We are a young company selling to small workshops that pot electronics and glue filter housings. They mix two-part glue by hand, and much of it hardens in the cup. We need a floor-standing, three-axis gantry dispenser that meters, mixes and lays the glue, and we need the first machines in customers' hands this year.

One operator loads parts from the front and teaches the path at the machine, without a computer. There is no solvent in these shops, so anything that glue hardens in must be cheap to discard and change without tools. The machine must stop before either component runs out. An emergency stop must cut motor power, keep the head from falling and shut off the glue. Some customers will want heated glue later, so leave room for its controls. The machine is rolled in through a 1.2 m doorway and then stands still.

| Need | Target or limit |
|---|---|
| Volume | 60 a year |
| Works cost | €9,000 aim |
| Dispensing area | at least 700 × 500 mm |
| Nozzle height above table | 10 to 120 mm |
| Path speed | 300 mm/s with 3 kg of tooling |
| Table load | 50 kg |
| Path accuracy | ±0.5 mm |
| Mixing ratio by volume | 100:10 to 100:100 |
| Mixed output at 1:1, 10 Pa·s each | 3 cm³/s |
| Glue pressure | up to 20 bar |
| Store per component | at least 1.2 litres, filled no higher than 1,200 mm |
| Outside width × depth | 1,850 × 1,200 mm |
| Dry mass | 200 kg |
| Supplies | 230 V, 550 W; air at 5 to 7 bar |

## Design

**What the brief asks of the axes**

I allow 0.1 s to reach full speed, which is 3 m/s² in plan and, at 100 mm/s, 1 m/s² upright. I estimate 5 kg on the Z axis with tooling, 10 kg on X and 20 kg on Y. That needs 54 N on Z (49 N of weight plus 5 N), 30 N on X and 60 N on Y, before friction.

**Decisions**

1. **Move the bridge, not the table.** A moving table would have to accelerate the 50 kg load, which takes 150 N before its own mass. It would also sweep 1,000 mm to cover 500 mm. A moving bridge needs 60 N and leaves the work still. Two Y rails stand 1,010 mm apart on the frame's upper side rails, with the beam across them and the front open.

2. **One belt module, used four times.** Ball screws would position more finely, but ±0.5 mm doesn't need them, and the cost aim favours repetition.
   - Both Y rails, the beam and the Z column are sawn from one 45 × 45 mm extrusion. They share drive blocks, idler blocks, carriages and jaws, so each of those is made 240 times a year.
   - Two hardened 10 mm rods are bonded into each extrusion. Four grooved rollers run on them, two on eccentrics that take up play.
   - The beam's second moment of area is about 190,000 mm⁴ without its rods. With 98 N at mid-span it sags 98 × 1,010³ / (48 × 69,000 × 190,000) = 0.16 mm.

3. **Steppers with a 2:1 belt reducer.** The 20-tooth drive pulley moves the belt 100 mm a turn, an effective radius of 15.9 mm. I use half the holding torque as the rating.

   | Axis | Needed | Rated |
   |---|---|---|
   | X, 1.9 N·m motor | 30 N | 119 N |
   | Y, 3 N·m motor | 60 N | 119 N, rated like X |
   | Z, 1.2 N·m motor | 54 N | 75 N |

   Without the reducer Z would have only 38 N. At 300 mm/s the motors turn at 360 rpm. Z has a power-off brake of 1.5 N·m, which holds 188 N at the belt.

4. **One Y motor and a cross shaft.** Two motors would need a second driver and could rack the beam if one lost steps. The shaft is 12 mm in diameter and 908 mm long. Passing half the rated force, 0.95 N·m, it twists 0.0054 rad, or 0.09 mm at the right belt. It is left round so that the beam can be squared before the couplings are locked.

5. **Pumps in a side cabinet.** Two pumps with their motors weigh 5 kg, more than the head's whole tooling allowance. They stand in the cabinet and feed the head through about 4.7 m of 8 mm bore hose.
   - At 1.5 cm³/s and 10 Pa·s, each hose loses 128 × 10 × 4.7 × 1.5×10⁻⁶ / (π × 0.008⁴) = 7 bar of the 18 available.
   - Separate steppers set the ratio by speed. Each gear pump gives 1.2 cm³ a turn, so 1.5 cm³/s is 75 rpm. At 20 bar it needs 0.38 N·m against 1.5 N·m rated.
   - A pressure sensor in a tee at each pump's outlet stops both pumps at 18 bar. Without it, a blocked mixer would drive a pump to its relief valve at 20 bar, and the ratio would be upset unnoticed.
   - The hoppers stand above the pumps with rims at 1,000 mm, so they fill from the floor. A level sensor in each outlet stops both pumps while about 13 cm³ remains above the pump.

6. **Shut off each component before the mixer.** A single valve after the mixer would fill with hardening glue. Here two 5 mm stems close resin and hardener separately, and only the plastic mixer is thrown away. It locks in an open fork with a quarter turn by hand.
   - Glue enters between two equal seals, so its pressure doesn't push a shut stem open. Once the valve is open, back pressure from the mixer lifts the stem, with 39 N at 20 bar.
   - At 5 bar a 16 mm piston gives 100 N against 47 N of spring. Without air the spring shuts the valve.
   - After shutting, each stem rises a further 0.5 to 3 mm and draws back 10 to 59 mm³. A blade keeps the components apart for 5 mm beyond the outlets, about 400 mm³ a side.

7. **Bolted aluminium frame and thin folded panels.** A welded frame would need a large jig and machining for the rails. Slotted 40 × 40 mm profile needs only sawing, drilling and tapping. Most panels are 1.2 mm steel, stiffened by flanges. In 2 mm they could add some 35 kg and use up the mass limit.

8. **Keep glue, mains and moving lines apart.** Electrics sit on a backplate under the table, with a steel partition between them and the pumps. Glue hoses run outside along the rear rail. Two energy chains, bent at 50 mm radius, carry hoses and cables to the Z column, with a separate bay for each glue hose.

9. **Stop through a safety relay and two contactors.** If the contacts of a single contactor welded, the motors would stay live. Here two lie in series, and either cuts the motor supply and the 24 V for brake and valve. The relay doesn't restart until both have dropped.

**How each family is made at 60 a year**

- **Profiles and rods:** sawn or cut to length. The module's screw ports are tapped at both ends.
- **Module blocks, carriages and mounts:** milled from 6061. Both bearing seats of a drive block are bored in one pass, so they line up.
- **Panels and doors:** laser-cut and folded, with inside radii of one thickness and notched corners. No press tools are needed.
- **Belt covers:** sintered PA12 with 2 mm walls. Three a machine, in two shapes, is too few to repay moulds.
- **Valve:** body milled from 303 stainless; cylinder, cap and manifold from 6061. Stems, pistons and bushes are turned.
- **Hoppers:** spun from 304 sheet and welded to turned ferrules.
- **Bought:** motors, pumps, belts, bearings, chains, ball and solenoid valves, touchscreen, teach pendant and controllers.

**Assembly and service**

1. Bolt up the frame, then fit floors, feet and castors. With the feet down, the castors hang 2 mm clear.
2. Fit the partition, the wired backplate and the pump shelf.
3. Fit fixed panels, console and table plates.
4. Build the four modules on the bench. Set the Y rails on the frame with the cross shaft between them, clamp them, then add beam, column and valve.
5. Fit chains, hoppers, hoses and doors. Square the beam, lock the couplings, test earth and stop, then prime and calibrate the pumps.

Holes through the beam and column mounts reach the belt jaws, so the Y and X belts are changed with both in place. The Z belt needs the head plate off. Rear doors open onto the electrics, and side doors onto the pumps.

**Check against the brief**

| Target | Verdict |
|---|---|
| 60 a year, the first this year | The processes suit the volume: panels and covers need no press tools or moulds. Shop hours and delivery times, above all for the module extrusion, are still to be worked out |
| €9,000 | Not costed: bought parts and shop hours must be priced before release. Repeated modules, steppers, one Y motor and sintered covers serve it |
| 700 × 500 mm | Met: 784 × 596 mm between control limits |
| Nozzle height 10 to 120 mm | Met: 4 to 139 mm; the column's foot clears the table by 136 mm, under its screw heads |
| 300 mm/s with 3 kg | To be tested: every axis has force to spare before friction, but Z only 21 N for its rollers, belts and hoses; roller life is open too |
| 50 kg on the table | Strength met when spread: about 9 MPa in the middle plate, which yields at some 240. Sag is then up to 1.25 mm; a load on a small foot is to be tested |
| ±0.5 mm | Missed in height if 50 kg is put on the middle plate after teaching; the rest to be tested |
| Ratio | To be tested: 100:10 at 3 cm³/s takes pump speeds of 136 and 14 rpm, and the slow pump's slip must be calibrated out |
| 3 cm³/s | To be tested with mixer and filter |
| 20 bar | Sensors stop the pumps at 18 bar, the pumps relieve at 20 and hoses are rated at 80; assembled circuit to be proof-tested |
| Store and filling height | Met: 1.4 litres each to the rim against 1.2, rims at 1,000 mm against 1,200 |
| Width × depth | Met without screens: 1,672 × about 1,090 mm of 1,850 × 1,200, over hoses and cables; it passes the doorway end first. That the screens fit in the last 110 mm of depth is still to be shown |
| 200 kg | 171 kg by estimate, without screens, front door and the stiffer table; whether these stay within the other 29 kg is to be worked out |
| 230 V, 550 W | Supplies total 500 W output, which draws over 550 W unless they are 91% efficient. The real load must be added up, then measured |
| Air at 5 to 7 bar | To be tested at 5 bar: the spring and 20 bar of back pressure leave 14 N for seal friction |
| Teaching at the machine | Met by the pendant |
| Mixer change without tools | Met by the quarter-turn fork |
| Stop before empty | To be tested: the level sensors stop both pumps, but thick glue may cling to them and delay the signal |
| Emergency stop | Met in the circuit: the safety relay drops both contactors, which cut motor power; the brake engages and the valve shuts. To be tested on the machine, with the time for which the motor supply's stored charge still feeds the motors |
| Room for heating controls | Four 38 mm openings in the console, closed with snap-in plugs until used. They must grow to 45 mm, the cut-out of common 48 × 48 mm controllers. The beam's end sweeps over the left one, so check that the screens leave it within reach |

**Trade-offs and open points**

The model doesn't yet include the changes called for above and below: it still has the unstiffened table and the 38 mm console openings, and it lacks the screens, interlocked front door and enabling switch.

- The nozzle hangs 130 mm ahead of the beam. It reaches within 7 mm of the table's front edge but not the rear 280 mm.
- The middle plate is 5 mm thick and spans 484 mm, which gives the sag above. Heavy jigs should bridge its supporting rails. Before release the table must be stiffened, plate and rails together, until ±0.5 mm stands under the full 50 kg.
- The hoppers aren't pressurised. Some 0.2 m of suction hose alone loses 0.3 bar at the target flow, so thick glue may have to run slower than the brief asks. If the pumps starve at 10 Pa·s, the suction line must be widened or the hoppers pressurised before release.
- If a pressure sensor fails, a blocked mixer could still see 20 bar, which pushes it off with 476 N over its 17.4 mm seal, and a relieving pump would upset the ratio unnoticed. No machine may ship until mixer and fork are proved to hold 20 bar. The PLC must also prove both sensors regularly, for instance by pumping briefly against the shut valve.
- The motors run without encoders, so lost steps show only at the next homing. Once a front door cuts their power, the axes must home after each loading.
- The table is unguarded, so people could be hurt. Table and stop need a risk assessment, and the table a change before release: screens and an interlocked front door round the axes, whose switch also drops both contactors. Teaching with the door open then needs slow speed and an enabling switch.

design.py (build123d, millimetres) builds the pieces and their assembly, and ends with product, the parts list, where each made piece names the folder of its shop programs. Its other words: bodies: what moves as one, the first standing still; joins: how the copies of a body hold; joints: a tree, each at 0 in the pose drawn; stops: copies that meet at the end of a range; loops: pins that close a linkage; couples: gears, screws, belts and cables; springs: their two ends; cables: drawn only; order: each copy with the way it comes from, and how far; show: about six seconds of the product at work; carries: the load of its use; yearly: how many are made in a year; spec: the ratings, loads, sizes and flows of such a product; drives: what moves each axis; tools: tool points with their payload. Part 1 of 5:

FILE: design.py
"""Floor-standing three-axis gantry dispenser for two-part glue."""
import math
from collections import defaultdict
from functools import cache

from build123d import *


X, Y, Z = Vector(1, 0, 0), Vector(0, 1, 0), Vector(0, 0, 1)
BOTH = (-1, 1)
G18, G14, G12 = 9.73, 13.16, 20.96  # pipe threads G1/8, G1/4 and G1/2, made tight with sealant
PITCH = {3: 0.5, 4: 0.7, 5: 0.8, 6: 1, 8: 1.25, 12: 1.75, 19: 1, 22: 1.5, G18: 0.907, G14: 1.337, G12: 1.814}
CORE = {3: 2.5, 4: 3.3, 5: 4.2, 6: 5, 8: 6.8, 12: 10.2, G18: 8.8, G14: 11.8, G12: 19}  # tap drills
CLEAR = {3: 3.4, 4: 4.5, 5: 5.5, 6: 6.6}  # clearance holes
SINK = {3: 6.5, 4: 8, 5: 10}  # counterbores
FINE = 1  # the pitch of sensors and round plugs
DOWEL_D, DOWEL_L, DOWEL_OUT = 4, 12, 4
DOWEL_TIGHT, DOWEL_SLIP = DOWEL_D - 0.02, DOWEL_D + 0.02  # both reamed
MOTOR_SOCKET, SIGNAL_SOCKET, SOCKET_L, PLUG_L = 12, 8, 6, 26  # GX12, and M8 to IEC 61076-2-104

# Frame
WIDTH, DEPTH, BAY = 1460, 900, 1050
UNDER, MID_RAIL, CABINET, TABLE, WALL = 90, 450, 720, 750, 940  # underside, then the tops of the rails
PROFILE, PROFILE_R = 40, 2  # 40 x 40, slot 8
HALF = PROFILE / 2
SILL = UNDER + PROFILE
SLOT8 = dict(mouth=8.2, lip=4.5, wide=20.5, side=7.5, deep=12.6)
SLOT6 = dict(mouth=6.2, lip=1.6, wide=11.6, side=4, deep=6.8)
CORNER_VOID, CORNER_VOID_PITCH = 5.6, 30.4
COUNTERSINK = 11.2  # ISO 10642 M5
KEY_HOLE, CORE_THREAD = 7, 26  # for the M8 joint screws; the key has room to set a rail down on its panel
SEAMS, SEAM, SEAM_END, TABLE_T, TABLE_EDGE, TABLE_LAP = (387, 911), 4, 60, 5, 8, 9
FOOT_AT, CASTOR_AT, CASTOR_HOLES = (60, 77), (168, 70), (52, 48)
FOOT_PLATE, FOOT_PLATE_IN, FOOT_SCREWS = (205, 110, 8), 5, ((HALF, 95), (HALF + 35, HALF), (115, HALF))
CASTOR_H, CASTOR_D, CASTOR_W, CASTOR_TRAIL = 80, 63, 24, 28

# Sheet metal; every inside bend radius is one thickness
THIN, SHEET, THICK = 1.2, 1.5, 2
FLANGE, DOOR_FLANGE, DOOR_GAP = 30, 12, 2.5
PANEL_PLAY, PAD_D, PAD_T = 1, 18, 1.5  # a fixed panel is this much smaller than its opening, both ways
BAY_W, BAY_H = BAY - 2 * PROFILE, TABLE - PROFILE - SILL
CAB_W, CAB_H = WIDTH - PROFILE - BAY, CABINET - PROFILE - SILL
SIDE_W, WALL_H, LOW_H = DEPTH - 2 * PROFILE, WALL - PROFILE - TABLE, MID_RAIL - PROFILE - SILL
BAY_X, BAY_Z, CAB_X, CAB_Z = BAY / 2, SILL + BAY_H / 2, BAY + CAB_W / 2, SILL + CAB_H / 2
FLOOR_TOP, FLOOR_SCREW = SILL, 230
GUSSET, GUSSET_W, GUSSET_T, GUSSET_HOLE = 28, 20, 3, 18
RECESS, RECESS_EDGE, RECESS_SCREWS = 125, 2, (-394, 0, 394)
HOLDER_X, HOLDER_Z, HOLDER, HOLDER_LIP, HOLDER_HOLES = (674, 839), 514, (88, 100, 16), 8, (60, 66)
HOLDER_LEAD_IN, CLEAT_TAPER = 3, 12
SOCKET_AT, SOCKET_CUT = (523, 565), (20, 11)
FASCIA_H = 70
DRAWER_H = CABINET - PROFILE - FASCIA_H - MID_RAIL
SERVICE_W, INLET_AT, INLET_CUT, HARNESS_AT, REGULATOR_AT, REGULATOR_HOLES = 150, (735, 660), (27.5, 47.5), (790, 668), (825, 590), 28
SERVICE_Y, SERVICE_SCREW, SERVICE_EARTH = DEPTH - PROFILE - SERVICE_W / 2, 40, (825, 180)
MAINS_D, MAINS_X, MAINS_Y, BOOT_L, P_CLIP_T, P_CLIP_REACH = 8, 280, 783, 55, 1.5, 12  # the mains cable's way down the panel and over the floor
PANEL_CLIPS = [(MAINS_Y + P_CLIP_REACH, z) for z in (215, 442)]
FLOOR_CLIPS = [((170, MAINS_Y + P_CLIP_REACH), -Y), ((MAINS_X - P_CLIP_REACH, 665), X)]  # each screw, and the way from it to the cable
LEFT_DOOR_W, HINGE_SPAN, HINGE_HOLE, HINGE_LEAF, HINGE_AXIS = SIDE_W - SERVICE_W, 334, 21, 3, 4.5
LOCK_D, LOCK_IN, LOCK_UP, LOCK_REACH, TONGUE_Z = 19, 55, 34, 62, -17.6
PULL_CUT, PULL_IN, PULL_DROP = (94, 28), 60, 70
REAR_LOCK_IN, CATCH_IN, CATCH_PUSH, DOOR_STUD = 125, 45, 4, 16
PIVOT_IN, PIVOT_D, PIVOT_GAP, PIVOT_FLANGE, PIVOT_SEAT, PIVOT_NECK = 62, 8, 4, 16, DOOR_GAP - 0.2, 1.8  # lower door
VENT, VENT_PITCH = (60, 5), (80, 14)
LOOM_Y, LOOM_Z, LOOM_HANGER, LOOM_DROP = 735, 645, (680, 705, 840), 71
PARTITION_SCREWS, LOOM_WAY, SENSOR_WAY, FAN_WAY, PARTITION_VENT, PARTITION_EARTH = (-220, 0, 220), (LOOM_Y, LOOM_Z), (820, LOOM_Z), (810, 275), (650, 300), (735, 180)
REAR_PANEL, REAR_HOLES, FAN_UP, FAN_HOLES = (384, 612), (300, CAB_H + PROFILE), -130, 105
SHELF_W, SHELF_SIDE, SHELF_END, SHELF_SCREW = CAB_W - 6, 75, 12.5, 120
RUNNER, RUNNER_Y, RUNNER_Z, RUNNER_HOLES, DRAWER_OUT = (250, 45, 12.7), 45, 497, (35, 215), 180
BOX_W, BOX_L, BOX_H, BOX_Z = SHELF_W - 2 * SHEET - 2 * RUNNER[2], 300, 110, 462

# Console
DESK_FRONT, DESK_TOP, DESK_DEPTH, DESK_SLOPE = 860, 935, 232, 27
DECK = CABINET + SHEET
DESK_RUN = (DESK_TOP - DESK_FRONT) / math.tan(math.radians(DESK_SLOPE))
CHEEK_FOOT, CHEEK_HOLE, CHEEK_HOLES_Y = 68, 56, (62, 180)
SCREEN_AT, SCREEN, SCREEN_CUT = (1166, 84), (188, 132), (175, 119)  # x, and distance up the slope
BUTTON_X, BUTTON_UP, BUTTON_HOLE = (1304, 1359, 1414), (46, 120), 22.5  # IEC 60947-5-1, 22 mm
TOP_ROW, STOP_X, METER_X, METER_CUT, SPARE_X, SPARE_D = 190, 1432, (1098, 1151, 1204, 1257), 38, (1317, 1354, 1391), 16

# Glue supply
HOPPER_X, HOPPER_Y, HOPPER_D, HOPPER_T = WIDTH - HALF, (410, 745), 170, 1.5
HOPPER_Z, HOPPER_FLAT, HOPPER_CONE, HOPPER_H = 905, 28, 50, 95
LID_T, LID_PLAY, LID_RIM, HANDLE, HANDLE_D, HANDLE_R = 1, 0.5, 8, (110, 28), 6, 10
FERRULE_D, FERRULE_TUBE, FERRULE_BORE, FERRULE_L, FERRULE_RIM, FERRULE_CONE = 50.5, 25, 22, 24, 2.85, 20  # ISO 2852
BEAD_D, BEAD_W, BEAD_H = 43.5, 2.5, 1.6  # ISO 2852: the groove for the gasket's bead
LID_TURNS = (0, -70)
OUTLET, OUTLET_HOLES, OUTLET_BORE = (80, 70, 50), 50, 16
GALLERY_D, GALLERY_Z, GALLERY_END, DROP_X, DROP_D, DROP_HOLE = 11, 27, HALF - OUTLET[0], -42, 10, 26  # from the hopper to the level sensor, and down to the pump
LEVEL_THREAD, LEVEL_L = 9, 16
HOSE_D, HOSE_WAY, HOSE_PITCH, HOSE_CLIP, HOSE_CLIPS = 11, (1296, 825), 20, (16, 38, 20), range(80, BAY, 295)
LEVEL_HOLE_X, WIRE_HOLE, SENSOR_HOLE, GROMMET, BIG_GROMMET = 1308, (1255, 130), (1115, SENSOR_WAY[0]), 22, 58
DECK_SCREWS = [(BAY + HALF, y) for y in (280, 560, 840)]
PUMP_X, PUMP_AXIS, PUMP_BRACKET, PUMP_FEET, PUMP_WINDOW = 1215, 36, (60, 66, 44), 30, 20

# Belt module: x along it toward the drive, y across, z toward the carriage
BODY, BODY_R, CHANNEL, CHANNEL_FLOOR, SIDE_SLOT, PORT = 45, 1, 28, 17.5, -5, 16.5
FACE = BODY / 2
HOLLOW, HOLLOW_Z, HOLLOW_R = (26, 29), 0.8, 3
ROD_D, ROD_Y, ROD_Z = 10, 20, 11.5
ROD_PLAY, ROD_ENDS = 0.2, (0.5, 4.5)  # a rod slides into its groove, is bonded on the groove's floor, and ends short of the idler block and of the motor plate
Y_LENGTH, X_LENGTH, Z_LENGTH = 800, 1160, 285
BLOCK_W, BLOCK_H, DRIVE_L, IDLER_L, EDGE_R = 48, 54, 58, 45, 2
AXLE_Z, DRIVE_AT, IDLER_AT, TAKE_UP, TENSION_Y = 8, 27, 20, 4, 18
POCKET, POCKET_R, DRIVE_POCKET, IDLER_POCKET = (24, 41), 6.5, 47, 42
SHAFT_D, SHAFT_END, SHAFT_STUB, CROSS_D, SHAFT_GAP = 10, 49, 29.5, 12, 2
SHAFT_SEAT, AXLE_D = SHAFT_D + 0.005, SHAFT_D - 0.01  # k5 under a turning ring, g6 under a standing one
FLAT, FLAT_W, FLAT_FROM = 0.5, 10, 29  # for the set screws
LEAD_IN, AXLE_SLOT, AXLE_HOLE = 0.5, SHAFT_D + 0.1, 5.1
BEARING_D, BEARING_W, BEARING_FLANGE, BEARING_LIP = 26, 8, 28, 2  # F6000
BEARING_SEAT = BEARING_D - 0.01  # M7; flanges and circlips locate the bearings
CLIP_AT, CLIP_GROOVE, CLIP_W = BLOCK_W / 2 + BEARING_LIP, 9.6, 1.1  # DIN 471
PLATE_HOLES, END_HOLES = 36, [(side * 14, 20) for side in BOTH]
PULLEY_TEETH, BELT_PITCH, PULLEY_D, PULLEY_FLANGE, PULLEY_W, BELT_W, BELT_T = 20, 5, 30.7, 36, 20, 15, 1.65  # HTD 5M
CARRIAGE, CARRIAGE_R, CARRIAGE_UNDER, CARRIAGE_TOP, SKIRT, SKIRT_Z = (100, 90), 1, 25, 37, 3, 2
MOUNT_X, MOUNT_Y, MOUNT_DOWELS = 36, 16, 80
ROLLER_X, ROLLER_Y, ROLLER_D, ROLLER_W, ECCENTRIC, BUSH_SEAT, BUSH_SEAT_L, HEAD_SINK = 36, 32.5, 17, 8, 0.5, 8.1, 3, 5.2
SPACER_D, SPACER_L, ROLLER_SINK = 8, CARRIAGE_UNDER - ROD_Z - ROLLER_W / 2, 6.2
SPANNER_SLOT, SPANNER_AT = (34, 8), [(side * 39, -CARRIAGE[1] / 2, 20.5) for side in BOTH]  # to the eccentrics
JAW, JAW_HOLES, JAW_GROOVE, JAW_GROOVES, JAW_SINK, JAW_ACCESS = (66, 27, 5), (56, 20.6), (3.2, 2.2), 10, 3.2, 6
JAW_LAST, JAW_RELIEF = BELT_PITCH * (JAW_GROOVES - 1) / 2, BELT_W + 0.6  # from the last groove on, the belt's teeth pass between the screws
CAP_T, CAP_LOW, CAP_PLAY, CAP_SCREWS, CAP_SCREW_Z = 5, -9, 0.7, (-14, -6, 6, 14), 31
CAP_END = CARRIAGE[0] / 2 + CAP_T
CAP_LEG_SCREW, CAP_COUNTERSINK = -40, 6.72  # ISO 10642 M3: a flush screw holds the leg that meets the buffer
FLAG_T, FLAG_Y, FLAG_Z, FLAG_L = 1, (34, 48), 7.5, 16
BUFFER_D, BUFFER_H, SLEEVE_D, SLEEVE_L, SLEEVE_FOOT = 14, 11, 7.5, 7, (11, 1.5)
SENSOR, SENSOR_OFF = 17, 10  # a spacer keeps the guide rod out of the sensor's field
CLAMP_W, CLAMP_T, CLAMP_END, CLAMP_IN = 22, 5, 8, 15

# Belt reducer: z out of the drive block's side, x toward the motor
NEMA, NEMA_HOLES, NEMA_PILOT, NEMA_SHAFT, NEMA_SHAFT_L, NEMA_FLANGE = 56.4, 47.14, 38.1, 8, 21, 5  # NEMA 23
MOTOR_SEAT, FLANGE_ROOM, PLATE_SLOT = NEMA_PILOT + 0.1, 32, (7.5, CLEAR[4])  # the plate slides 3 to tension the belt
SMALL_TEETH, LARGE_TEETH, SMALL_D, LARGE_D, CENTRES, PULLEY_Z = 20, 40, 18.34, 37.44, 66.8, 4.5  # HTD 3M-225
PLATE_T, COVER_W, COVER_H, COVER_WALL, COVER_R, Z_COVER_R = 6, 60, 30, 2, 20, 5
PLATE_R, COVER_SCREWS, COVER_BOSS, COVER_SINK = 6, [(36, side * 24.5) for side in BOTH], 10, 10

BEAM_Y, HEAD_X, HEAD_Z = 485, 142, 1150
Y_RANGE, X_RANGE, Z_RANGE = (-342, 258), (-3, 785), (-137, 2)  # from buffer to buffer; the lowest leaves the nozzle 2 above the table
OVERTRAVEL = 2  # the controller's limits lie this far inside
RAIL_X, RAIL_Z, BEAM_START, COLUMN_TOP = (HALF, BAY - HALF), WALL + FACE, -85, 1225
CROSS_L = RAIL_X[1] - RAIL_X[0] - 2 * (SHAFT_END + SHAFT_GAP)
BEAM_MOUNT, BEAM_SCREW, ROD_RELIEF = (90, 60, 12), 20, (12, 3)
ADAPTER, ADAPTER_SCREWS = (90, 90, 8), (-33, 0, 33)
SHOULDER, CRADLE = 3, (-FACE, FACE + 0.3)  # beam and column are pushed square against the first side of a milled seat
HEAD_PLATE, HEAD_R, SPARE_HOLES = (90, 92, 8), 3, (66, 16)
BEAM_Z = RAIL_Z + CARRIAGE_TOP + BEAM_MOUNT[2] + FACE
COLUMN_Y = BEAM_Y - CARRIAGE_TOP - ADAPTER[2] - FACE
CROWN_X, CROWN_Y, CROWN_T, CROWN_Z = (112, 202), (380, 575), 4, COLUMN_TOP + DRIVE_L
SOLENOID_AT, SOLENOID_HOLES, SOLENOID_BASE = (166, 495), 48, 21
JUNCTION_AT, JUNCTION = (SOLENOID_AT[0], 536), (58, 24, 22)  # behind the solenoid valves

# Twin spool valve: about the nozzle's axis, z from the valve body's underside
VALVE, VALVE_Z, TWIN, TIE, STROKE = (48, 36), 1070, 11, 13, 7
NOZZLE_Y = COLUMN_Y - CARRIAGE_TOP - HEAD_PLATE[2] - VALVE[1] / 2
VALVE_H, CYLINDER_H, VALVE_CAP_H, MANIFOLD_H, RETAINER_H = 28, 48, 16, 30, 15
VALVE_SCREW, VALVE_SINK, VALVE_DOWEL, DOWEL_HOLE = (17, 12), 8, (19, 40), 6
CAP_RECESS, AIR_PORTS, AIR_PORT_L = (10, 9), (30, 54), 14
BORE_D, BORE_L, BORE_MOUTH, BORE_LEAD_IN = 16, 30, 17, 30  # the mouth is wider than the piston's seal, and narrows at this angle
STEM_D, STEM_HOLE, STEM_GUIDE, STEM_LEAD_IN, STEM_THREAD, STEM_SCREW_HOLE = 5, 5.3, 5.07, 0.4, 8.5, 3.1
SPOOL_L, WAIST_D, WAIST_L, WAIST_TAPER = 5, 3, 3, 2  # the stem's end shuts the lower lip seal; the waist above it opens it
SUCK_BACK, ADJUST, ADJUSTER_NUT = 2, 1.5, 20  # the stem rises this far after it has shut; its top screw sets that from 0.5 to 3, which is 10 to 59 mm3
SEAT_D, SEAT_Z, SEAT_LAND, SEAT_PLAY, CHAMBER_D, SUMP = 11, 7.5, 0.8, 0.1, 9, 2.5
LIP_D, LIP_MOUTH, LIP_L, LIP_GRIP, THROAT_D, THROAT_Z, GLUE_PORT_Z = 8, 8.6, 2.5, 0.02, 7, 20, 16
BUSH_D, BUSH_DOWN, BUSH_UP, BUSH_FLOAT = SEAT_D - 0.03, 4, 7, 0.1  # how far a gland bush stands in the body and in the cylinder
WEEP, WEEP_GROOVE, WEEP_HOLE = (4, 2.5), (9, 2.65), 2
GLAND_D, GLAND_L, FACE_SEAL, SEAL_ROOM, CHAMBER_SEAL = 7.5, 2, 1.2, 3, 12
PISTON_L, PISTON_BOSS, PISTON_BOSS_L, PISTON_PLAY, PISTON_GROOVE, PISTON_SINK = 10, 10.5, 12, 0.1, (12.6, 2.65), 3.2
SPRING_D, SPRING_WIRE, SPRING_COILS, SPRING_FREE, SPRING_L = 14, 1.3, 5, 29, PISTON_BOSS_L + STROKE  # 28 N shut, 47 N open
STEM_Z, BUSH_Z, PISTON_Z = SEAT_Z + LIP_L + SUCK_BACK - SPOOL_L, VALVE_H - BUSH_DOWN, VALVE_H + CYLINDER_H - BORE_L + STROKE
NOSE_D, NOSE_L, DIVIDER, PASSAGE, PASSAGE_X = 15, 8, (1.5, 5), 4, (9, 3.2)
BELL_D, BELL_T, BELL_LUGS, BELL_SEAL, NECK_D = 20.5, 4, (28, 12), (NOSE_D + 2.4, 2), 18
MIXER_D, MIXER_L, MIXER_PLAY, RETAINER_SCREW, FORK_END, FORK_R = 12, 146, 0.5, 18, 15, 6.5

# Energy chains and their trays
LINK, LINK_H, LINK_W, LINK_IN, CHAIN_R, CHAIN_LIFT = 35, 22, 59, 50, 50, 11.5
LINK_STOPS = (-1, 45)  # a lug in a slot limits every pin, those of the end brackets too
BRACKET_HOLE, BRACKET_L, HANGER_H, CHAIN_HOLES = 28, 38, 16, 24
Y_CHAIN_X, Y_CHAIN_ENDS, Y_LINKS = -56, (755, BEAM_Y + 12), 25
X_CHAIN_Y, X_CHAIN_ENDS, X_LINKS = BEAM_Y + 60, (465, 160), 19
Y_TRAY, Y_TRAY_W, Y_TRAY_H, Y_TRAY_Z, Y_TRAY_SCREWS = (36, 860), 90, 34, 712, range(73, 860, 125)
X_TRAY, X_TRAY_W, X_TRAY_H, X_TRAY_LIP, X_TRAY_SCREWS = (205, 860), 72, 32, 20, range(230, 860, 120)
CHAIN_BRACKET, CHAIN_BRACKET_SCREWS, Y_GRIP, X_GRIP = (-80, -12), (-70, -20), 80, 215  # the grips lie this far behind the anchors
X_TRAY_Z = BEAM_Z - FACE + 0.5
# What the chains carry: diameter, place across, and lift toward the inside of the Y chain's bend.
# Each glue hose has a bay of 13.5 to itself; between them lie two decks, 20 wide, with 1 or more beside each line.
CABLE_BAY, SEPARATOR, DECK_LIFT, HOSE_LANE = 20, 1.5, 4.9, 18.25
LANES = {"glue A": (HOSE_D, -HOSE_LANE, 0), "glue B": (HOSE_D, HOSE_LANE, 0), "air": (6, -5.8, -DECK_LIFT), "head": (5, 6, -DECK_LIFT),
         "x sensor": (4, -7, DECK_LIFT), "z motor": (6, -1, DECK_LIFT), "x motor": (6, 6, DECK_LIFT)}

# Backplate, seen from behind about its middle
BACKPLATE_W, BACKPLATE_H, BACKPLATE_AT = 630, TABLE - PROFILE - FLOOR_TOP, (sum(SEAMS) / 2, 600)
BACKPLATE_SCREW = 18
DRIVERS, DRIVER_HOLES = [(-240 + 70 * i, 180) for i in range(5)], 112
CONTROLLER_AT, CONTROLLER_HOLES = (195, 180), 170
DIN_AT, DIN_L, DIN_HOLES = (-85, 0), 420, 400
DUCTS, DUCT_L, DUCT_HOLES = [(0, side * 88) for side in BOTH], 590, 500
SUPPLY_48, SUPPLY_24, SUPPLY_HOLES = (-160, -195), (130, -195), 120
BOARD_AT, BOARD, BOARD_HOLES, BOARD_LIFT = (220, 0), (100, 70, 1.6), (90, 60), 8
BOARD_PLUGS, PLUG_H = {"supply": (-30, -27), "PLC": (10, -27), "head": (0, 27)}, 8
EARTH_AT = (-295, -130)

ALU, EXTRUDED, STEEL, GALVANISED, STAINLESS = "aluminium 6061-T6", "aluminium 6063-T6", "steel DC01", "galvanised steel DX51D", "stainless steel 304"
BLUE, PALE, WHITE, BLACK = "#1c55b4 paint", "#d2d2ce paint", "#e6e6e8 paint", "#1e1e22 paint"
BLACK_ANODISED, BRONZE_ANODISED, GREEN_ANODISED = "#1e1e22 anodised", "#4a463c anodised", "#3f9a6c anodised"

PIECES = {}


def made(name, material, finish, **words):
    """Lists a piece that the shop makes; its function builds it once."""
    PIECES[name] = {"folder": name.lower().replace(" ", "_"), "material": material, "finish": finish, **words}
    return cache


def bought(name, sold_as, material, finish, grams, **words):
    """Lists a bought unit, or one part of it."""
    PIECES[name] = {"bought": sold_as, "material": material, "finish": finish, "grams": grams, **words}
    return cache


def standard(name, sold_as, **words):
    PIECES[name] = {"bought": sold_as, **words}
    return cache


def thread(d, start, way, length, male=False, pitch=None):
    return {"male": male, "d": d, "pitch": pitch or PITCH[d], "from": list(start), "to": list(Vector(start) + way * length)}


# ---------------------------------------------------------------- features, added to the part that is being built

def grid(dx, dy, z=0, at=(0, 0)):
    """The corners of a rectangle about a point; its two ends if one side is 0."""
    return sorted({(at[0] + i * dx / 2, at[1] + j * dy / 2, z) for i in BOTH for j in BOTH})


def block(x, y, z, mode=Mode.ADD):
    """A box between the limits given; a single number is a centred width."""
    spans = [sorted(s) if isinstance(s, tuple) else (-s / 2, s / 2) for s in (x, y, z)]
    with Locations(tuple(s[0] for s in spans)):
        Box(*(s[1] - s[0] for s in spans), align=Align.MIN, mode=mode)


def slab(w, h, z0, z1, r=EDGE_R, at=(0, 0), mode=Mode.ADD):
    with BuildSketch(Plane.XY.offset(z0)) as outline:
        with Locations(at):
            RectangleRounded(w, h, r)
    extrude(outline.sketch, amount=z1 - z0, mode=mode)


def boss(points, way, d, length, mode=Mode.ADD):
    with Locations(*[Plane(p, z_dir=way).location for p in points]):
        Cylinder(d / 2, length, align=(Align.CENTER, Align.CENTER, Align.MIN), mode=mode)


def hexagon(flats, z0, z1, mode=Mode.ADD):
    with BuildSketch(Plane.XY.offset(z0)) as outline:
        RegularPolygon(flats / 2, 6, major_radius=False)
    extrude(outline.sketch, amount=z1 - z0, mode=mode)


def turned(*points, mode=Mode.ADD):
    """A profile of (radius, z) revolved about z."""
    with BuildSketch(Plane.XZ) as profile:
        Polygon(*points, align=None)
    revolve(profile.sketch, Axis.Z, mode=mode)


def ring(outer, inner, z0, z1, mode=Mode.ADD):
    turned((inner / 2, z0), (outer / 2, z0), (outer / 2, z1), (inner / 2, z1), mode=mode)


def drill(points, way, d, depth):
    boss(points, way, d, depth, Mode.SUBTRACT)


def cone(points, way, d, depth):
    with Locations(*[Plane(p, z_dir=way).location for p in points]):
        Cone(d / 2, 0, depth, align=(Align.CENTER, Align.CENTER, Align.MIN), mode=Mode.SUBTRACT)


def tap(points, way, m, depth):
    """Blind threads, with the tap drill three pitches deeper."""
    deep = depth + 3 * PITCH[m]
    drill(points, way, m, depth)
    drill(points, way, CORE[m], deep)
    cone([Vector(p) + way * deep for p in points], way, CORE[m], 0.3 * CORE[m])


def counterbore(points, way, m, sink, depth):
    drill(points, way, CLEAR[m], depth)
    drill(points, way, SINK[m], sink)


def strip(plane, points, t, r):
    """The section of a sheet that lies left of a line through the points, bent at inside radius r."""
    face = [Vector(p) for p in points]
    lefts = [Z.cross(b - a).normalized() for a, b in zip(face, face[1:])]
    back = [p + (a + b) * (t / (1 + a.dot(b))) for p, a, b in zip(face, lefts[:1] + lefts, lefts + lefts[-1:])]
    with BuildSketch(plane) as section:
        Polygon(*face, *back[::-1], align=None)
        for p, q, a, b in zip(face[1:], back[1:], lefts, lefts[1:]):
            outside, inside = (p, q) if a.cross(b).Z > 0 else (q, p)
            fillet(section.vertices().sort_by_distance(outside)[0], r + t)
            fillet(section.vertices().sort_by_distance(inside)[0], r)
    return section.sketch


def fold(plane, points, t, start, end):
    extrude(strip(plane.offset(start), points, t, t), amount=end - start, dir=plane.z_dir)


def pan(w, h, deep, t=THIN, at=(0, 0, 0)):
    """A panel with its face on z = 0 and four flanges folded down, notched at the corners."""
    for plane, across, along in ((Plane(at, X, -Y), w, h), (Plane(at, Y, X), h, w)):
        end = along / 2 - 2 * t - 0.3
        fold(plane, [(across / 2, -deep), (across / 2, 0), (-across / 2, 0), (-across / 2, -deep)], t, -end, end)


def fixed_pan(w, h, deep=FLANGE):
    """A pan for an opening w by h: it lies against the -x and -y sides, and has its play at the other two."""
    pan(w - PANEL_PLAY, h - PANEL_PLAY, deep, at=(-PANEL_PLAY / 2, -PANEL_PLAY / 2, 0))


def flange_screws(w, h, xs=(), ys=(), z=-HALF, play=PANEL_PLAY):
    """Where screws leave the flanges of a pan in an opening w by h, and which way."""
    sides = list(zip(BOTH, (0, play)))
    return [(Vector(x, side * h / 2 - gap, z), Y * side) for x in xs for side, gap in sides] + [(Vector(side * w / 2 - gap, y, z), X * side) for y in ys for side, gap in sides]


def flange_holes(screws, d=CLEAR[5], t=THIN):
    for at, way in screws:
        drill([at], -way, d, t)


def t_slot(face, mouth, lip, wide, side, deep):
    """The outline of a T-slot in the face at y = face."""
    half = [(wide / 2 - deep + side, face - deep), (wide / 2, face - side), (wide / 2, face - lip), (mouth / 2, face - lip), (mouth / 2, face + 1)]
    return half + [(-x, y) for x, y in half[::-1]]


# ---------------------------------------------------------------- frame

@cache
def frame_section():
    with BuildSketch() as section:
        RectangleRounded(PROFILE, PROFILE, PROFILE_R)
        with PolarLocations(0, 4):
            Polygon(*t_slot(HALF, **SLOT8), align=None, mode=Mode.SUBTRACT)
        with GridLocations(CORNER_VOID_PITCH, CORNER_VOID_PITCH, 2, 2):
            Rectangle(CORNER_VOID, CORNER_VOID, mode=Mode.SUBTRACT)
        Circle(CORE[8] / 2, mode=Mode.SUBTRACT)
    return section.sketch


def member(length, keys_x=(), keys_y=(), tapped=2):
    """A length of frame profile along z, with key holes to the joint screws that sit in its slots."""
    extrude(frame_section(), amount=length)
    for z, way in ((0, Z), (length, -Z))[:tapped]:
        drill([(0, 0, z)], way, 8, CORE_THREAD)
    for way, keys in ((X, keys_x), (Y, keys_y)):
        if keys:
            drill([Z * z - way * HALF for z in keys], way, KEY_HOLE, PROFILE)


def core_threads(length, tapped=2):
    return [thread(8, (0, 0, z), way, CORE_THREAD) for z, way in ((0, Z), (length, -Z))[:tapped]]


@made("Left post", EXTRUDED, "aluminium")
def make_left_post():
    rails = [top - HALF - UNDER for top in (SILL, TABLE, WALL)]
    with BuildPart() as post:
        member(WALL - UNDER, rails[:2], rails, tapped=0)
    return post.part


@made("Middle post", EXTRUDED, "aluminium")
def make_middle_post():
    rails = [top - HALF - SILL for top in (MID_RAIL, CABINET, TABLE, WALL)]
    with BuildPart() as post:
        member(WALL - SILL, rails[:3], rails[2:], tapped=1)
    return post.part


@made("Right post", EXTRUDED, "aluminium")
def make_right_post():
    rails = [top - HALF - UNDER for top in (MID_RAIL, SILL, CABINET)]
    with BuildPart() as post:
        member(CABINET - UNDER, rails, rails[1:], tapped=0)
    return post.part


@made("Base rail", EXTRUDED, "aluminium")
def make_base_rail():
    middle = [BAY_W + HALF]
    with BuildPart() as rail:
        member(WIDTH - 2 * PROFILE, middle, middle)
    return rail.part


@made("Table rail", EXTRUDED, "aluminium")
def make_table_rail():
    with BuildPart() as rail:
        member(BAY_W, [x - PROFILE for x in SEAMS])
    return rail.part


@made("Cabinet rail", EXTRUDED, "aluminium")
def make_cabinet_rail():
    with BuildPart() as rail:
        member(CAB_W, [HALF])
    return rail.part


@made("Side rail", EXTRUDED, "aluminium")
def make_side_rail():
    with BuildPart() as rail:
        member(SIDE_W)
    return rail.part


@made("Foot plate", "mild steel S235", "zinc steel", threads=[thread(m, (*p[:2], 0), Z, FOOT_PLATE[2]) for m, points in ((12, [FOOT_AT]), (6, grid(*CASTOR_HOLES, at=CASTOR_AT))) for p in points])
def make_foot_plate():
    w, h, t = FOOT_PLATE
    with BuildPart() as plate:
        slab(w, h, 0, t, 6, (FOOT_PLATE_IN + w / 2, FOOT_PLATE_IN + h / 2))
        drill(FOOT_SCREWS, Z, CLEAR[5], t)
        drill([FOOT_AT], Z, 12, t)
        drill(grid(*CASTOR_HOLES, at=CASTOR_AT), Z, 6, t)
    return plate.part


TABLE_SPANS = list(zip((PROFILE, *SEAMS), (*SEAMS, BAY - PROFILE)))


def table_screws(x0, x1):
    return grid(x1 - x0 - 2 * PROFILE if x1 - x0 > 4 * PROFILE else 0, DEPTH - PROFILE, TABLE_T, ((x0 + x1) / 2, DEPTH / 2))


def table_plate(x0, x1):
    """An outer edge laps onto the side rail between the posts; an inner edge is cut back for the seam."""
    block((x0 + 0.2, x1 - 0.2), (TABLE_EDGE, DEPTH - TABLE_EDGE), (0, TABLE_T))
    for x in (x0, x1):
        if x in SEAMS:
            block((x - SEAM / 2, x + SEAM / 2), (SEAM_END, DEPTH - SEAM_END), (0, TABLE_T), Mode.SUBTRACT)
        else:
            block((x - TABLE_LAP, x + TABLE_LAP), (PROFILE + 1, DEPTH - PROFILE - 1), (0, TABLE_T))
    drill(table_screws(x0, x1), -Z, CLEAR[5], TABLE_T)
    cone(table_screws(x0, x1), -Z, COUNTERSINK, COUNTERSINK / 2)


@made("Left table plate", ALU, "aluminium")
def make_left_table_plate():
    with BuildPart() as plate:
        table_plate(*TABLE_SPANS[0])
    return plate.part


@made("Middle table plate", ALU, "aluminium")
def make_middle_table_plate():
    with BuildPart() as plate:
        table_plate(*TABLE_SPANS[1])
    return plate.part


@made("Right table plate", ALU, "aluminium")
def make_right_table_plate():
    with BuildPart() as plate:
        table_plate(*TABLE_SPANS[2])
    return plate.part


# ---------------------------------------------------------------- panels, doors and drawer

WALL_FIX = flange_screws(SIDE_W, WALL_H, [0], [0])
RECESS_FIX = flange_screws(BAY_W, BAY_H, RECESS_SCREWS, [0], HALF - RECESS)
FASCIA_FIX = flange_screws(CAB_W, FASCIA_H, ys=[0])
SERVICE_FIX = flange_screws(SERVICE_W, BAY_H, (-SERVICE_SCREW, SERVICE_SCREW))
BAY_FLOOR_FIX, CAB_FLOOR_FIX = (flange_screws(w, SIDE_W, ys=(-FLOOR_SCREW, FLOOR_SCREW), z=SILL - HALF - FLOOR_TOP) for w in (BAY_W, CAB_W))
BACKPLATE_FIX = [(at + Y * PANEL_PLAY, way) for at, way in flange_screws(BACKPLATE_W, BACKPLATE_H, [BACKPLATE_AT[0] - x for x in SEAMS], z=-BACKPLATE_SCREW)]  # it hangs, with its play below
BACKPLATE_FEET = [(x - BAY_X, BACKPLATE_AT[1] - BACKPLATE_SCREW - DEPTH / 2, 0) for x in SEAMS]
FLOOR_NUTS = BACKPLATE_FEET + [(x - BAY_X, y - DEPTH / 2, 0) for (x, y), _ in FLOOR_CLIPS]
HOLDER_SCREWS = [p for x in HOLDER_X for p in grid(*HOLDER_HOLES, at=(BAY_X - x, HOLDER_Z - BAY_Z))]
PIVOTS = flange_screws(CAB_W, LOW_H - 2 * DOOR_GAP, [PIVOT_IN - CAB_W / 2], play=0)
PARTITION_FIX = flange_screws(SIDE_W, BAY_H, PARTITION_SCREWS)
LINER_EARTH = (BAY_X - HOLDER_X[1], HOLDER_Z - BAY_Z)
CLINCH_HOLE = {4: 5.4, 5: 6.4}


def on_service(at):
    """A place (y, z) of the left side, on the service panel."""
    return (SERVICE_Y - at[0], at[1] - BAY_Z)


def on_partition(at):
    return (at[0] - DEPTH / 2, at[1] - BAY_Z)


def vents(at):
    with BuildSketch() as slots:
        with Locations(at), GridLocations(*VENT_PITCH, 3, 9):
            SlotOverall(*VENT)
    extrude(slots.sketch, amount=-THIN, mode=Mode.SUBTRACT)


@made("Side wall", STEEL, BLUE)
def make_side_wall():
    with BuildPart() as wall:
        fixed_pan(SIDE_W, WALL_H)
        with Locations(*grid(SIDE_W, WALL_H, -HALF)):  # room for the corner brackets
            Box(2 * GUSSET + 4, 2 * GUSSET + 4, GUSSET_W + 2, mode=Mode.SUBTRACT)
        flange_holes(WALL_FIX)
    return wall.part


@made("Recess liner", STEEL, BLUE)
def make_recess_liner():
    with BuildPart() as liner:
        fixed_pan(BAY_W, BAY_H, RECESS - RECESS_EDGE)
        flange_holes(RECESS_FIX)
        drill(HOLDER_SCREWS, -Z, CLINCH_HOLE[4], THIN)
        drill([LINER_EARTH], -Z, 4, THIN)  # behind the spare holder
        slab(*SOCKET_CUT, -THIN, 0, 1, (BAY_X - SOCKET_AT[0], SOCKET_AT[1] - BAY_Z), Mode.SUBTRACT)
    return liner.part


@made("Pendant holder", STEEL, BLUE)
def make_pendant_holder():
    w, h, deep = HOLDER
    side = [(w / 2, 0), (w / 2, deep), (w / 2 - HOLDER_LIP, deep)]
    with BuildPart() as holder:
        fold(Plane.XZ, [(-x, z) for x, z in side[::-1]] + side, THIN, -h / 2, h / 2)
        chamfer(holder.edges().filter_by(Axis.Z).group_by(Axis.Z)[-1].group_by(Axis.Y)[-1], HOLDER_LEAD_IN)
        drill(grid(*HOLDER_HOLES), Z, CLEAR[4], THIN)
    return holder.part


@made("Bay floor", GALVANISED, "zinc steel")
def make_bay_floor():
    with BuildPart() as floor:
        fixed_pan(BAY_W, SIDE_W)
        flange_holes(BAY_FLOOR_FIX)
        drill(FLOOR_NUTS, -Z, CLINCH_HOLE[5], THIN)
    return floor.part


@made("Cabinet floor", GALVANISED, "zinc steel")
def make_cabinet_floor():
    with BuildPart() as floor:
        fixed_pan(CAB_W, SIDE_W)
        flange_holes(CAB_FLOOR_FIX)
    return floor.part


@made("Partition", GALVANISED, "zinc steel")
def make_partition():  # keeps hands and glue in the cabinet from the mains in the bay
    with BuildPart() as wall:
        fixed_pan(SIDE_W, BAY_H)
        flange_holes(PARTITION_FIX)
        for d, places in ((BIG_GROMMET, [LOOM_WAY]), (GROMMET, [SENSOR_WAY, FAN_WAY]), (4, [PARTITION_EARTH])):
            drill([on_partition(at) for at in places], -Z, d, THIN)
        vents(on_partition(PARTITION_VENT))
    return wall.part


LOOM_SCREW = LOOM_HANGER[0] + 10


@made("Loom hanger", GALVANISED, "zinc steel")
def make_loom_hanger():
    start, drop, end = LOOM_HANGER
    with BuildPart() as hanger:
        fold(Plane.YZ, [(start - drop, LOOM_DROP - THICK), (0, LOOM_DROP - THICK), (0, 0), (end - drop, 0), (end - drop, FLANGE)], THICK, -HALF / 2, HALF / 2)
        drill([(0, LOOM_SCREW - drop, LOOM_DROP)], -Z, CLEAR[5], THICK)
    return hanger.part


@made("Fascia", STEEL, BLUE)
def make_fascia():
    with BuildPart() as fascia:
        fixed_pan(CAB_W, FASCIA_H)
        flange_holes(FASCIA_FIX)
    return fascia.part


@made("Service panel", STEEL, BLUE)
def make_service_panel():
    with BuildPart() as panel:
        fixed_pan(SERVICE_W, BAY_H)
        flange_holes(SERVICE_FIX)
        drill([on_service(HARNESS_AT)], -Z, BIG_GROMMET, THIN)
        drill(grid(REGULATOR_HOLES, 0, at=on_service(REGULATOR_AT)), -Z, CLEAR[4], THIN)
        drill([on_service(at) for at in PANEL_CLIPS], -Z, CLEAR[5], THIN)
        drill([on_service(SERVICE_EARTH)], -Z, 4, THIN)
        slab(*INLET_CUT, -THIN, 0, 1, on_service(INLET_AT), Mode.SUBTRACT)  # IEC 60320 C14 with switch
        block((SERVICE_W / 2 - 2 * THIN, SERVICE_W / 2), (LOCK_UP - LOCK_REACH / 2, LOCK_UP + LOCK_REACH / 2), (TONGUE_Z - 2, TONGUE_Z + 2), Mode.SUBTRACT)  # for the lock's tongue
    return panel.part


@made("Rear panel", STEEL, PALE)
def make_rear_panel():
    with BuildPart() as panel:
        slab(*REAR_PANEL, 0, THIN, 4)
        drill(grid(*REAR_HOLES), Z, CLEAR[5], THIN)
        drill(grid(FAN_HOLES, FAN_HOLES, at=(0, FAN_UP)), Z, CLEAR[4], THIN)
        with BuildSketch():
            with Locations((0, FAN_UP)), GridLocations(0, 2 * VENT[1], 1, 10):
                SlotOverall(FAN_HOLES - 15, VENT[1])
        extrude(amount=THIN, mode=Mode.SUBTRACT)
    return panel.part


def door(w, h, pull):
    """A door for an opening w by h, hinged at its -x edge."""
    pan(w - 2 * DOOR_GAP, h - 2 * DOOR_GAP, DOOR_FLANGE)
    slab(*PULL_CUT[::-1], -THIN, 0, 1, pull, Mode.SUBTRACT)
    drill(grid(0, HINGE_SPAN, at=(2 * HINGE_HOLE - HALF - w / 2, 0)), -Z, CLEAR[5], THIN)


def door_earth(w, side=1):  # the stud's flush head lies under a hinge
    return (2 * HINGE_HOLE - HALF - w / 2, side * (HINGE_SPAN / 2 - DOOR_STUD))


LEFT_LOCK, REAR_LOCK, SIDE_PULL = (LEFT_DOOR_W / 2 - LOCK_IN, -LOCK_UP), (BAY_W / 4 - REAR_LOCK_IN, BAY_H / 2 - LOCK_IN), (SIDE_W / 4 - PULL_IN, 0)
LEFT_PULL, REAR_PULL = (LEFT_LOCK[0], LEFT_LOCK[1] + PULL_DROP), (BAY_W / 4 - PULL_IN, 0)


@made("Left door", STEEL, PALE)
def make_left_door():
    with BuildPart() as leaf:
        door(LEFT_DOOR_W, BAY_H, LEFT_PULL)
        drill([LEFT_LOCK], -Z, LOCK_D + 0.3, THIN)
        drill([door_earth(LEFT_DOOR_W)], -Z, 4, THIN)
    return leaf.part


@made("Right door", STEEL, PALE)
def make_right_door():
    with BuildPart() as leaf:
        door(SIDE_W / 2, CAB_H, SIDE_PULL)
    return leaf.part


@made("Rear door", STEEL, PALE)
def make_rear_door():
    with BuildPart() as leaf:
        door(BAY_W / 2, BAY_H, REAR_PULL)
        drill([REAR_LOCK], -Z, LOCK_D + 0.3, THIN)
        drill([door_earth(BAY_W / 2)], -Z, 4, THIN)
        vents((0, 0))
    return leaf.part


@made("Second rear door", STEEL, PALE)
def make_second_rear_door():
    first = make_rear_door()
    with BuildPart() as leaf:
        add(first)
        mirror(about=Plane.XZ, mode=Mode.REPLACE)
    return leaf.part


@made("Lower door", STEEL, BLUE)
def make_lower_door():
    with BuildPart() as leaf:
        pan(CAB_W - 2 * PIVOT_GAP, LOW_H - 2 * DOOR_GAP, DOOR_FLANGE)
        for at, way in PIVOTS:
            block((at.X - HALF, at.X + HALF), (at.Y, at.Y - way.Y * THIN), (-FLANGE, -DOOR_FLANGE))
        flange_holes(PIVOTS, PIVOT_D + 0.2)
    return leaf.part


@made("Pivot bush", "brass C360", "brass")
def make_pivot_bush():
    with BuildPart() as bush:
        ring(PIVOT_FLANGE, CLEAR[5], 0, PIVOT_SEAT)
        ring(PIVOT_D, CLEAR[5], PIVOT_SEAT, PIVOT_SEAT + PIVOT_NECK)
    return bush.part


@made("Drawer front", STEEL, WHITE)
def make_drawer_front():
    with BuildPart() as front:
        pan(CAB_W - 2 * DOOR_GAP, DRAWER_H - 2 * DOOR_GAP, DOOR_FLANGE)
        slab(*PULL_CUT, -THIN, 0, 1, mode=Mode.SUBTRACT)
    return front.part


def runner_screws(w, z):
    return [(Vector(side * w / 2, RUNNER_Y + y, RUNNER_Z - z), X * side) for side in BOTH for y in RUNNER_HOLES]


@made("Drawer box", STEEL, WHITE)
def make_drawer_box():
    notch = 2 * THIN + 0.3
    with BuildPart() as box:
        fold(Plane.XZ, [(-BOX_W / 2, BOX_H), (-BOX_W / 2, 0), (BOX_W / 2, 0), (BOX_W / 2, BOX_H)], THIN, notch - BOX_L, -THIN)
        fold(Plane.YZ, [(THIN, 0), (BOX_L, 0), (BOX_L, BOX_H)], THIN, notch - BOX_W / 2, BOX_W / 2 - notch)
        flange_holes(runner_screws(BOX_W, BOX_Z), CLEAR[4])
    return box.part


SHELF_SCREWS = grid(2 * SHELF_SCREW, DEPTH - PROFILE, at=(0, DEPTH / 2))
PUMP_SCREWS = [p for y in HOPPER_Y for p in grid(0, PUMP_FEET, at=(PUMP_X + PUMP_BRACKET[2] / 2 - CAB_X, y))]


@made("Pump shelf", GALVANISED, "zinc steel")
def make_pump_shelf():
    with BuildPart() as shelf:
        fold(Plane.XZ, [(-SHELF_W / 2, SHELF_SIDE), (-SHELF_W / 2, 0), (SHELF_W / 2, 0), (SHELF_W / 2, SHELF_SIDE)], SHEET, SHELF_END - DEPTH, -SHELF_END)
        flange_holes(runner_screws(SHELF_W, MID_RAIL), CLEAR[4], SHEET)
        drill(SHELF_SCREWS + PUMP_SCREWS, Z, CLEAR[5], SHEET)
    return shelf.part


BACKPLATE_NUTS = [*(p for at in DRIVERS for p in grid(0, DRIVER_HOLES, at=at)), *grid(CONTROLLER_HOLES, 0, at=CONTROLLER_AT), *grid(DIN_HOLES, 0, at=DIN_AT),
                  *(p for at in DUCTS for p in grid(DUCT_HOLES, 0, at=at))]


@made("Backplate", GALVANISED, "zinc steel")
def make_backplate():
    top = BACKPLATE_H / 2
    with BuildPart() as plate:
        fold(Plane.YZ, [(top, -FLANGE), (top, 0), (PANEL_PLAY - top, 0), (PANEL_PLAY - top, -FLANGE)], THICK, -BACKPLATE_W / 2, BACKPLATE_W / 2)
        flange_holes(BACKPLATE_FIX, t=THICK)
        drill(BACKPLATE_NUTS, -Z, CLINCH_HOLE[4], THICK)
        drill([EARTH_AT], -Z, 4, THICK)
        drill([p for at in (SUPPLY_48, SUPPLY_24) for p in grid(SUPPLY_HOLES, 0, at=at)], -Z, CLEAR[4], THICK)
        drill(grid(*BOARD_HOLES, at=BOARD_AT), -Z, 4.2, THICK)  # clinch standoffs M3
    return plate.part


@made("Interface board", "FR4", "green plastic")
def make_interface_board():
    with BuildPart() as board:
        block(*BOARD[:2], (0, BOARD[2]))
        drill(grid(*BOARD_HOLES), Z, 3.2, BOARD[2])
    return board.part


# ---------------------------------------------------------------- deck, console and hoppers

DESK = Plane((0, 0, DESK_FRONT), X, Z.rotate(Axis.X, DESK_SLOPE))
DESK_LINE = [(DESK_DEPTH, DECK), (DESK_DEPTH, DESK_TOP), (DESK_RUN, DESK_TOP), (0, DESK_FRONT), (0, DECK)]
CONSOLE_SCREWS = [(x, y) for x in (BAY + CHEEK_HOLE, WIDTH - CHEEK_HOLE) for y in CHEEK_HOLES_Y]


@made("Deck", STAINLESS, "stainless steel")
def make_deck():
    def local(points):
        return [(p[0] - BAY, p[1]) for p in points]
    with BuildPart() as deck:
        block((0, WIDTH - BAY), (0, DEPTH), (0, SHEET))
        drill(local(DECK_SCREWS + CONSOLE_SCREWS + [p for y in HOPPER_Y for p in grid(0, OUTLET_HOLES, at=(HOPPER_X, y))]), Z, CLEAR[5], SHEET)
        drill(local([(LEVEL_HOLE_X, y) for y in HOPPER_Y] + [SENSOR_HOLE]), Z, GROMMET, SHEET)
        drill(local([WIRE_HOLE, HOSE_WAY]), Z, BIG_GROMMET, SHEET)
        drill(local([(HOPPER_X + DROP_X, y) for y in HOPPER_Y]), Z, DROP_HOLE, SHEET)
    return deck.part


@made("Console shell", STEEL, BLUE)
def make_console_shell():
    desk = Plane(DESK.origin - Vector(BAY, 0, DECK), X, DESK.z_dir)
    with BuildPart() as shell:
        fold(Plane.YZ, [(y, z - DECK) for y, z in DESK_LINE], SHEET, 0, WIDTH - BAY)
        with BuildSketch(desk):
            with Locations(SCREEN_AT):
                RectangleRounded(*SCREEN_CUT, 1)
            with Locations(*[(x, up) for x in BUTTON_X for up in BUTTON_UP]):
                Circle(BUTTON_HOLE / 2)
        extrude(amount=-SHEET, mode=Mode.SUBTRACT)
        with BuildSketch(Plane((-BAY, TOP_ROW, DESK_TOP - DECK), X, Z)):
            with Locations(*[(x, 0) for x in METER_X]):  # for the controllers of the heating option
                RectangleRounded(METER_CUT, METER_CUT, 1)
            with Locations(*[(x, 0) for x in SPARE_X]):
                Circle(SPARE_D / 2)
            with Locations((STOP_X, 0)):
                Circle(BUTTON_HOLE / 2)
        extrude(amount=-SHEET, mode=Mode.SUBTRACT)
    return shell.part


@made("Left cheek", STEEL, BLUE)
def make_left_cheek():
    with BuildPart() as cheek:
        with BuildSketch(Plane.YZ) as side:
            Polygon(*[(y, max(z - DECK, 2 * SHEET)) for y, z in DESK_LINE], align=None)
            offset(amount=-SHEET, kind=Kind.INTERSECTION)
            fillet(side.vertices().sort_by(Axis.Y)[2:], SHEET)
        extrude(amount=SHEET)
        fold(Plane.XZ, [(0, FLANGE), (0, 0), (CHEEK_FOOT, 0)], SHEET, 2 * SHEET - DESK_DEPTH, -2 * SHEET)
        drill([(CHEEK_HOLE, y) for y in CHEEK_HOLES_Y], Z, CLINCH_HOLE[5], SHEET)
    return cheek.part


@made("Right cheek", STEEL, BLUE)
def make_right_cheek():
    left = make_left_cheek()
    with BuildPart() as cheek:
        add(left)
        mirror(about=Plane.YZ, mode=Mode.REPLACE)
    return cheek.part


@made("Console bracket", GALVANISED, "zinc steel")
def make_console_bracket():  # ties the console's front down to the rail
    reach = CHEEK_HOLES_Y[0] - PROFILE
    with BuildPart() as bracket:
        fold(Plane.YZ, [(reach + 10, 0), (0, 0), (0, -FLANGE)], THICK, -FLANGE / 2, FLANGE / 2)
        drill([(0, reach)], -Z, CLEAR[5], THICK)
        drill([(0, 0, -HALF)], Y, CLEAR[5], THICK)
    return bracket.part


HOPPER_LINE = [(FERRULE_BORE / 2, 0), (HOPPER_FLAT / 2, 0), (HOPPER_D / 2 - HOPPER_T, HOPPER_CONE), (HOPPER_D / 2 - HOPPER_T, HOPPER_H)]  # inside
LID_LINE = [(0, 0), (HOPPER_D / 2 + LID_PLAY + 2, 0), (HOPPER_D / 2 + LID_PLAY + 2, LID_RIM)]
HOPPER_R, LID_R = 6, 2


@made("Hopper", STAINLESS, "polished stainless steel")
def make_hopper():
    with BuildPart() as hopper:
        revolve(strip(Plane.XZ, HOPPER_LINE[::-1], HOPPER_T, HOPPER_R), Axis.Z)
    return hopper.part


@made("Hopper lid", STAINLESS, "polished stainless steel")
def make_hopper_lid():
    with BuildPart() as lid:
        revolve(strip(Plane.XZ, LID_LINE[::-1], LID_T, LID_R), Axis.Z)
    return lid.part

@made("Lid handle", STAINLESS, "polished stainless steel")
def make_lid_handle():
    w, h = HANDLE
    with BuildPart() as handle:
        with BuildLine(Plane.XZ):
            FilletPolyline((-w / 2, 0), (-w / 2, h), (w / 2, h), (w / 2, 0), radius=HANDLE_R)
        with BuildSketch():
            with Locations((-w / 2, 0)):
                Circle(HANDLE_D / 2)
        sweep()
    return handle.part


FERRULE_NECK = FERRULE_RIM + (FERRULE_D - FERRULE_TUBE) / 2 * math.tan(math.radians(FERRULE_CONE))


def gasket_bead(face, side, mode=Mode.ADD):
    """The bead of a clamp gasket, or its groove; side: up or down from the face."""
    crest = face + side * (BEAD_H - BEAD_W / 2)
    with BuildSketch(Plane.XZ) as section:
        with Locations((BEAD_D / 2, (face + crest) / 2)):
            SlotCenterToCenter(abs(crest - face), BEAD_W, rotation=90)
    revolve(section.sketch, Axis.Z, mode=mode)


@made("Hopper ferrule", STAINLESS, "polished stainless steel")
def make_hopper_ferrule():
    with BuildPart() as ferrule:
        turned((FERRULE_BORE / 2, 0), (FERRULE_D / 2, 0), (FERRULE_D / 2, FERRULE_RIM), (FERRULE_TUBE / 2, FERRULE_NECK), (FERRULE_TUBE / 2, FERRULE_L), (FERRULE_BORE / 2, FERRULE_L))
        gasket_bead(0, 1, Mode.SUBTRACT)
    return ferrule.part


@made("Outlet block", ALU, "aluminium")
def make_outlet_block():
    """The level sensor closes its gallery, which runs dry while 13 cc still stand above the pump."""
    w, l, h = OUTLET
    with BuildPart() as outlet:
        slab(w, l, 0, h, at=(GALLERY_END + w / 2, 0))
        counterbore(grid(0, OUTLET_HOLES, h), -Z, 5, 6, h)
        tap([(0, 0, h)], -Z, G12, 14)
        drill([(0, 0, h)], -Z, OUTLET_BORE, h - GALLERY_Z + 6)
        cone([(0, 0, GALLERY_Z - 6)], -Z, OUTLET_BORE, 0.3 * OUTLET_BORE)
        drill([(GALLERY_END, 0, GALLERY_Z)], X, GALLERY_D, -GALLERY_END)
        drill([(GALLERY_END, 0, GALLERY_Z)], X, GALLERY_D + FINE, LEVEL_THREAD + 2)
        tap([(DROP_X, 0, 0)], Z, G14, 10)
        drill([(DROP_X, 0)], Z, DROP_D, GALLERY_Z)
    return outlet.part


@made("Pump bracket", ALU, "aluminium")
def make_pump_bracket():  # motor and pump share one bore, NEMA 23 at both ends
    w, h, l = PUMP_BRACKET
    with BuildPart() as bracket:
        slab(w, h, 0, l, at=(0, h / 2 - PUMP_AXIS))
        drill([(0, 0)], Z, MOTOR_SEAT, l)
        for z, way in ((0, Z), (l, -Z)):
            tap(grid(NEMA_HOLES, NEMA_HOLES, z), way, 5, 9)
        tap([(side * PUMP_FEET / 2, -PUMP_AXIS, l / 2) for side in BOTH], Y, 5, 12)
        drill([(0, h - PUMP_AXIS, l / 2)], -Y, PUMP_WINDOW, h - PUMP_AXIS)  # for the coupling's key
    return bracket.part


# ---------------------------------------------------------------- belt modules

@cache
def module_section():
    with BuildSketch() as section:
        RectangleRounded(BODY, BODY, BODY_R)
        with Locations((0, FACE)):
            Rectangle(CHANNEL, 2 * (FACE - CHANNEL_FLOOR), mode=Mode.SUBTRACT)
        with Locations(Rot(0, 0, 180), *[Location((0, SIDE_SLOT), side * 90) for side in BOTH]):
            Polygon(*t_slot(FACE, **SLOT6), align=None, mode=Mode.SUBTRACT)
        with Locations((0, HOLLOW_Z)):  # the belt returns through here
            RectangleRounded(*HOLLOW, HOLLOW_R, mode=Mode.SUBTRACT)
        with Locations(*grid(2 * ROD_Y + ROD_PLAY, 0, at=(0, ROD_Z))):
            Circle((ROD_D + ROD_PLAY) / 2, mode=Mode.SUBTRACT)
        with Locations(*grid(2 * PORT, 0, at=(0, -PORT))):
            Circle(CORE[5] / 2, mode=Mode.SUBTRACT)
    return section.sketch


def module_body(length):
    extrude(module_section(), amount=length)
    for z, way in ((0, Z), (length, -Z)):
        drill(grid(2 * PORT, 0, z, (0, -PORT)), way, 5, 13)


@made("Y rail", EXTRUDED, BRONZE_ANODISED)
def make_y_rail():
    with BuildPart() as rail:
        module_body(Y_LENGTH)
    return rail.part


@made("X beam", EXTRUDED, BRONZE_ANODISED)
def make_x_beam():
    with BuildPart() as beam:
        module_body(X_LENGTH)
    return beam.part


@made("Z column", EXTRUDED, BRONZE_ANODISED)
def make_z_column():
    with BuildPart() as column:
        module_body(Z_LENGTH)
    return column.part


@made("Y guide rod", "hardened shaft steel", "chrome")
def make_y_guide_rod():
    with BuildPart() as rod:
        shaft(ROD_D, ROD_ENDS[0], Y_LENGTH - ROD_ENDS[1])
    return rod.part


@made("X guide rod", "hardened shaft steel", "chrome")
def make_x_guide_rod():
    with BuildPart() as rod:
        shaft(ROD_D, ROD_ENDS[0], X_LENGTH - ROD_ENDS[1])
    return rod.part


@made("Z guide rod", "hardened shaft steel", "chrome")
def make_z_guide_rod():
    with BuildPart() as rod:
        shaft(ROD_D, ROD_ENDS[0], Z_LENGTH - ROD_ENDS[1])
    return rod.part


def end_block(length, pocket, sink):
    """Drawn like the module's section; the face on z = 0 meets the extrusion."""
    slab(BLOCK_W, BLOCK_H, 0, length, at=(0, BLOCK_H / 2 - FACE))
    slab(*POCKET, 0, pocket, POCKET_R, (0, AXLE_Z), Mode.SUBTRACT)
    counterbore(grid(2 * PORT, 0, length, (0, -PORT)), -Z, 5, sink, length)


DRIVE_SINK = 8


@made("Drive block", ALU, BLACK_ANODISED)
def make_drive_block():
    with BuildPart() as housing:
        end_block(DRIVE_L, DRIVE_POCKET, DRIVE_SINK)
        drill([(-BLOCK_W / 2, AXLE_Z, DRIVE_AT)], X, BEARING_SEAT, BLOCK_W)
        for side in BOTH:  # the reducer fits either side
            tap([(side * BLOCK_W / 2, y, z) for y, z, _ in grid(PLATE_HOLES, PLATE_HOLES, at=(AXLE_Z, DRIVE_AT))], X * -side, 4, 7.5)
        tap([(x, y, DRIVE_L) for x, y in END_HOLES], -Z, 4, 7.5)
    return housing.part


@made("Idler block", ALU, BLACK_ANODISED)
def make_idler_block():
    with BuildPart() as housing:
        end_block(IDLER_L, IDLER_POCKET, HEAD_SINK)
        with BuildSketch(Plane.YZ):
            with Locations((AXLE_Z, IDLER_AT)):
                SlotCenterToCenter(TAKE_UP, AXLE_SLOT, rotation=90)
        extrude(amount=BLOCK_W / 2, both=True, mode=Mode.SUBTRACT)
        drill(grid(2 * TENSION_Y, 0, IDLER_L, (0, AXLE_Z)), -Z, CLEAR[4], IDLER_L - IDLER_AT)
    return housing.part


def shaft(d, start, end):
    boss([(0, 0, start)], Z, d, end - start)
    chamfer(edges().filter_by(GeomType.CIRCLE), LEAD_IN)
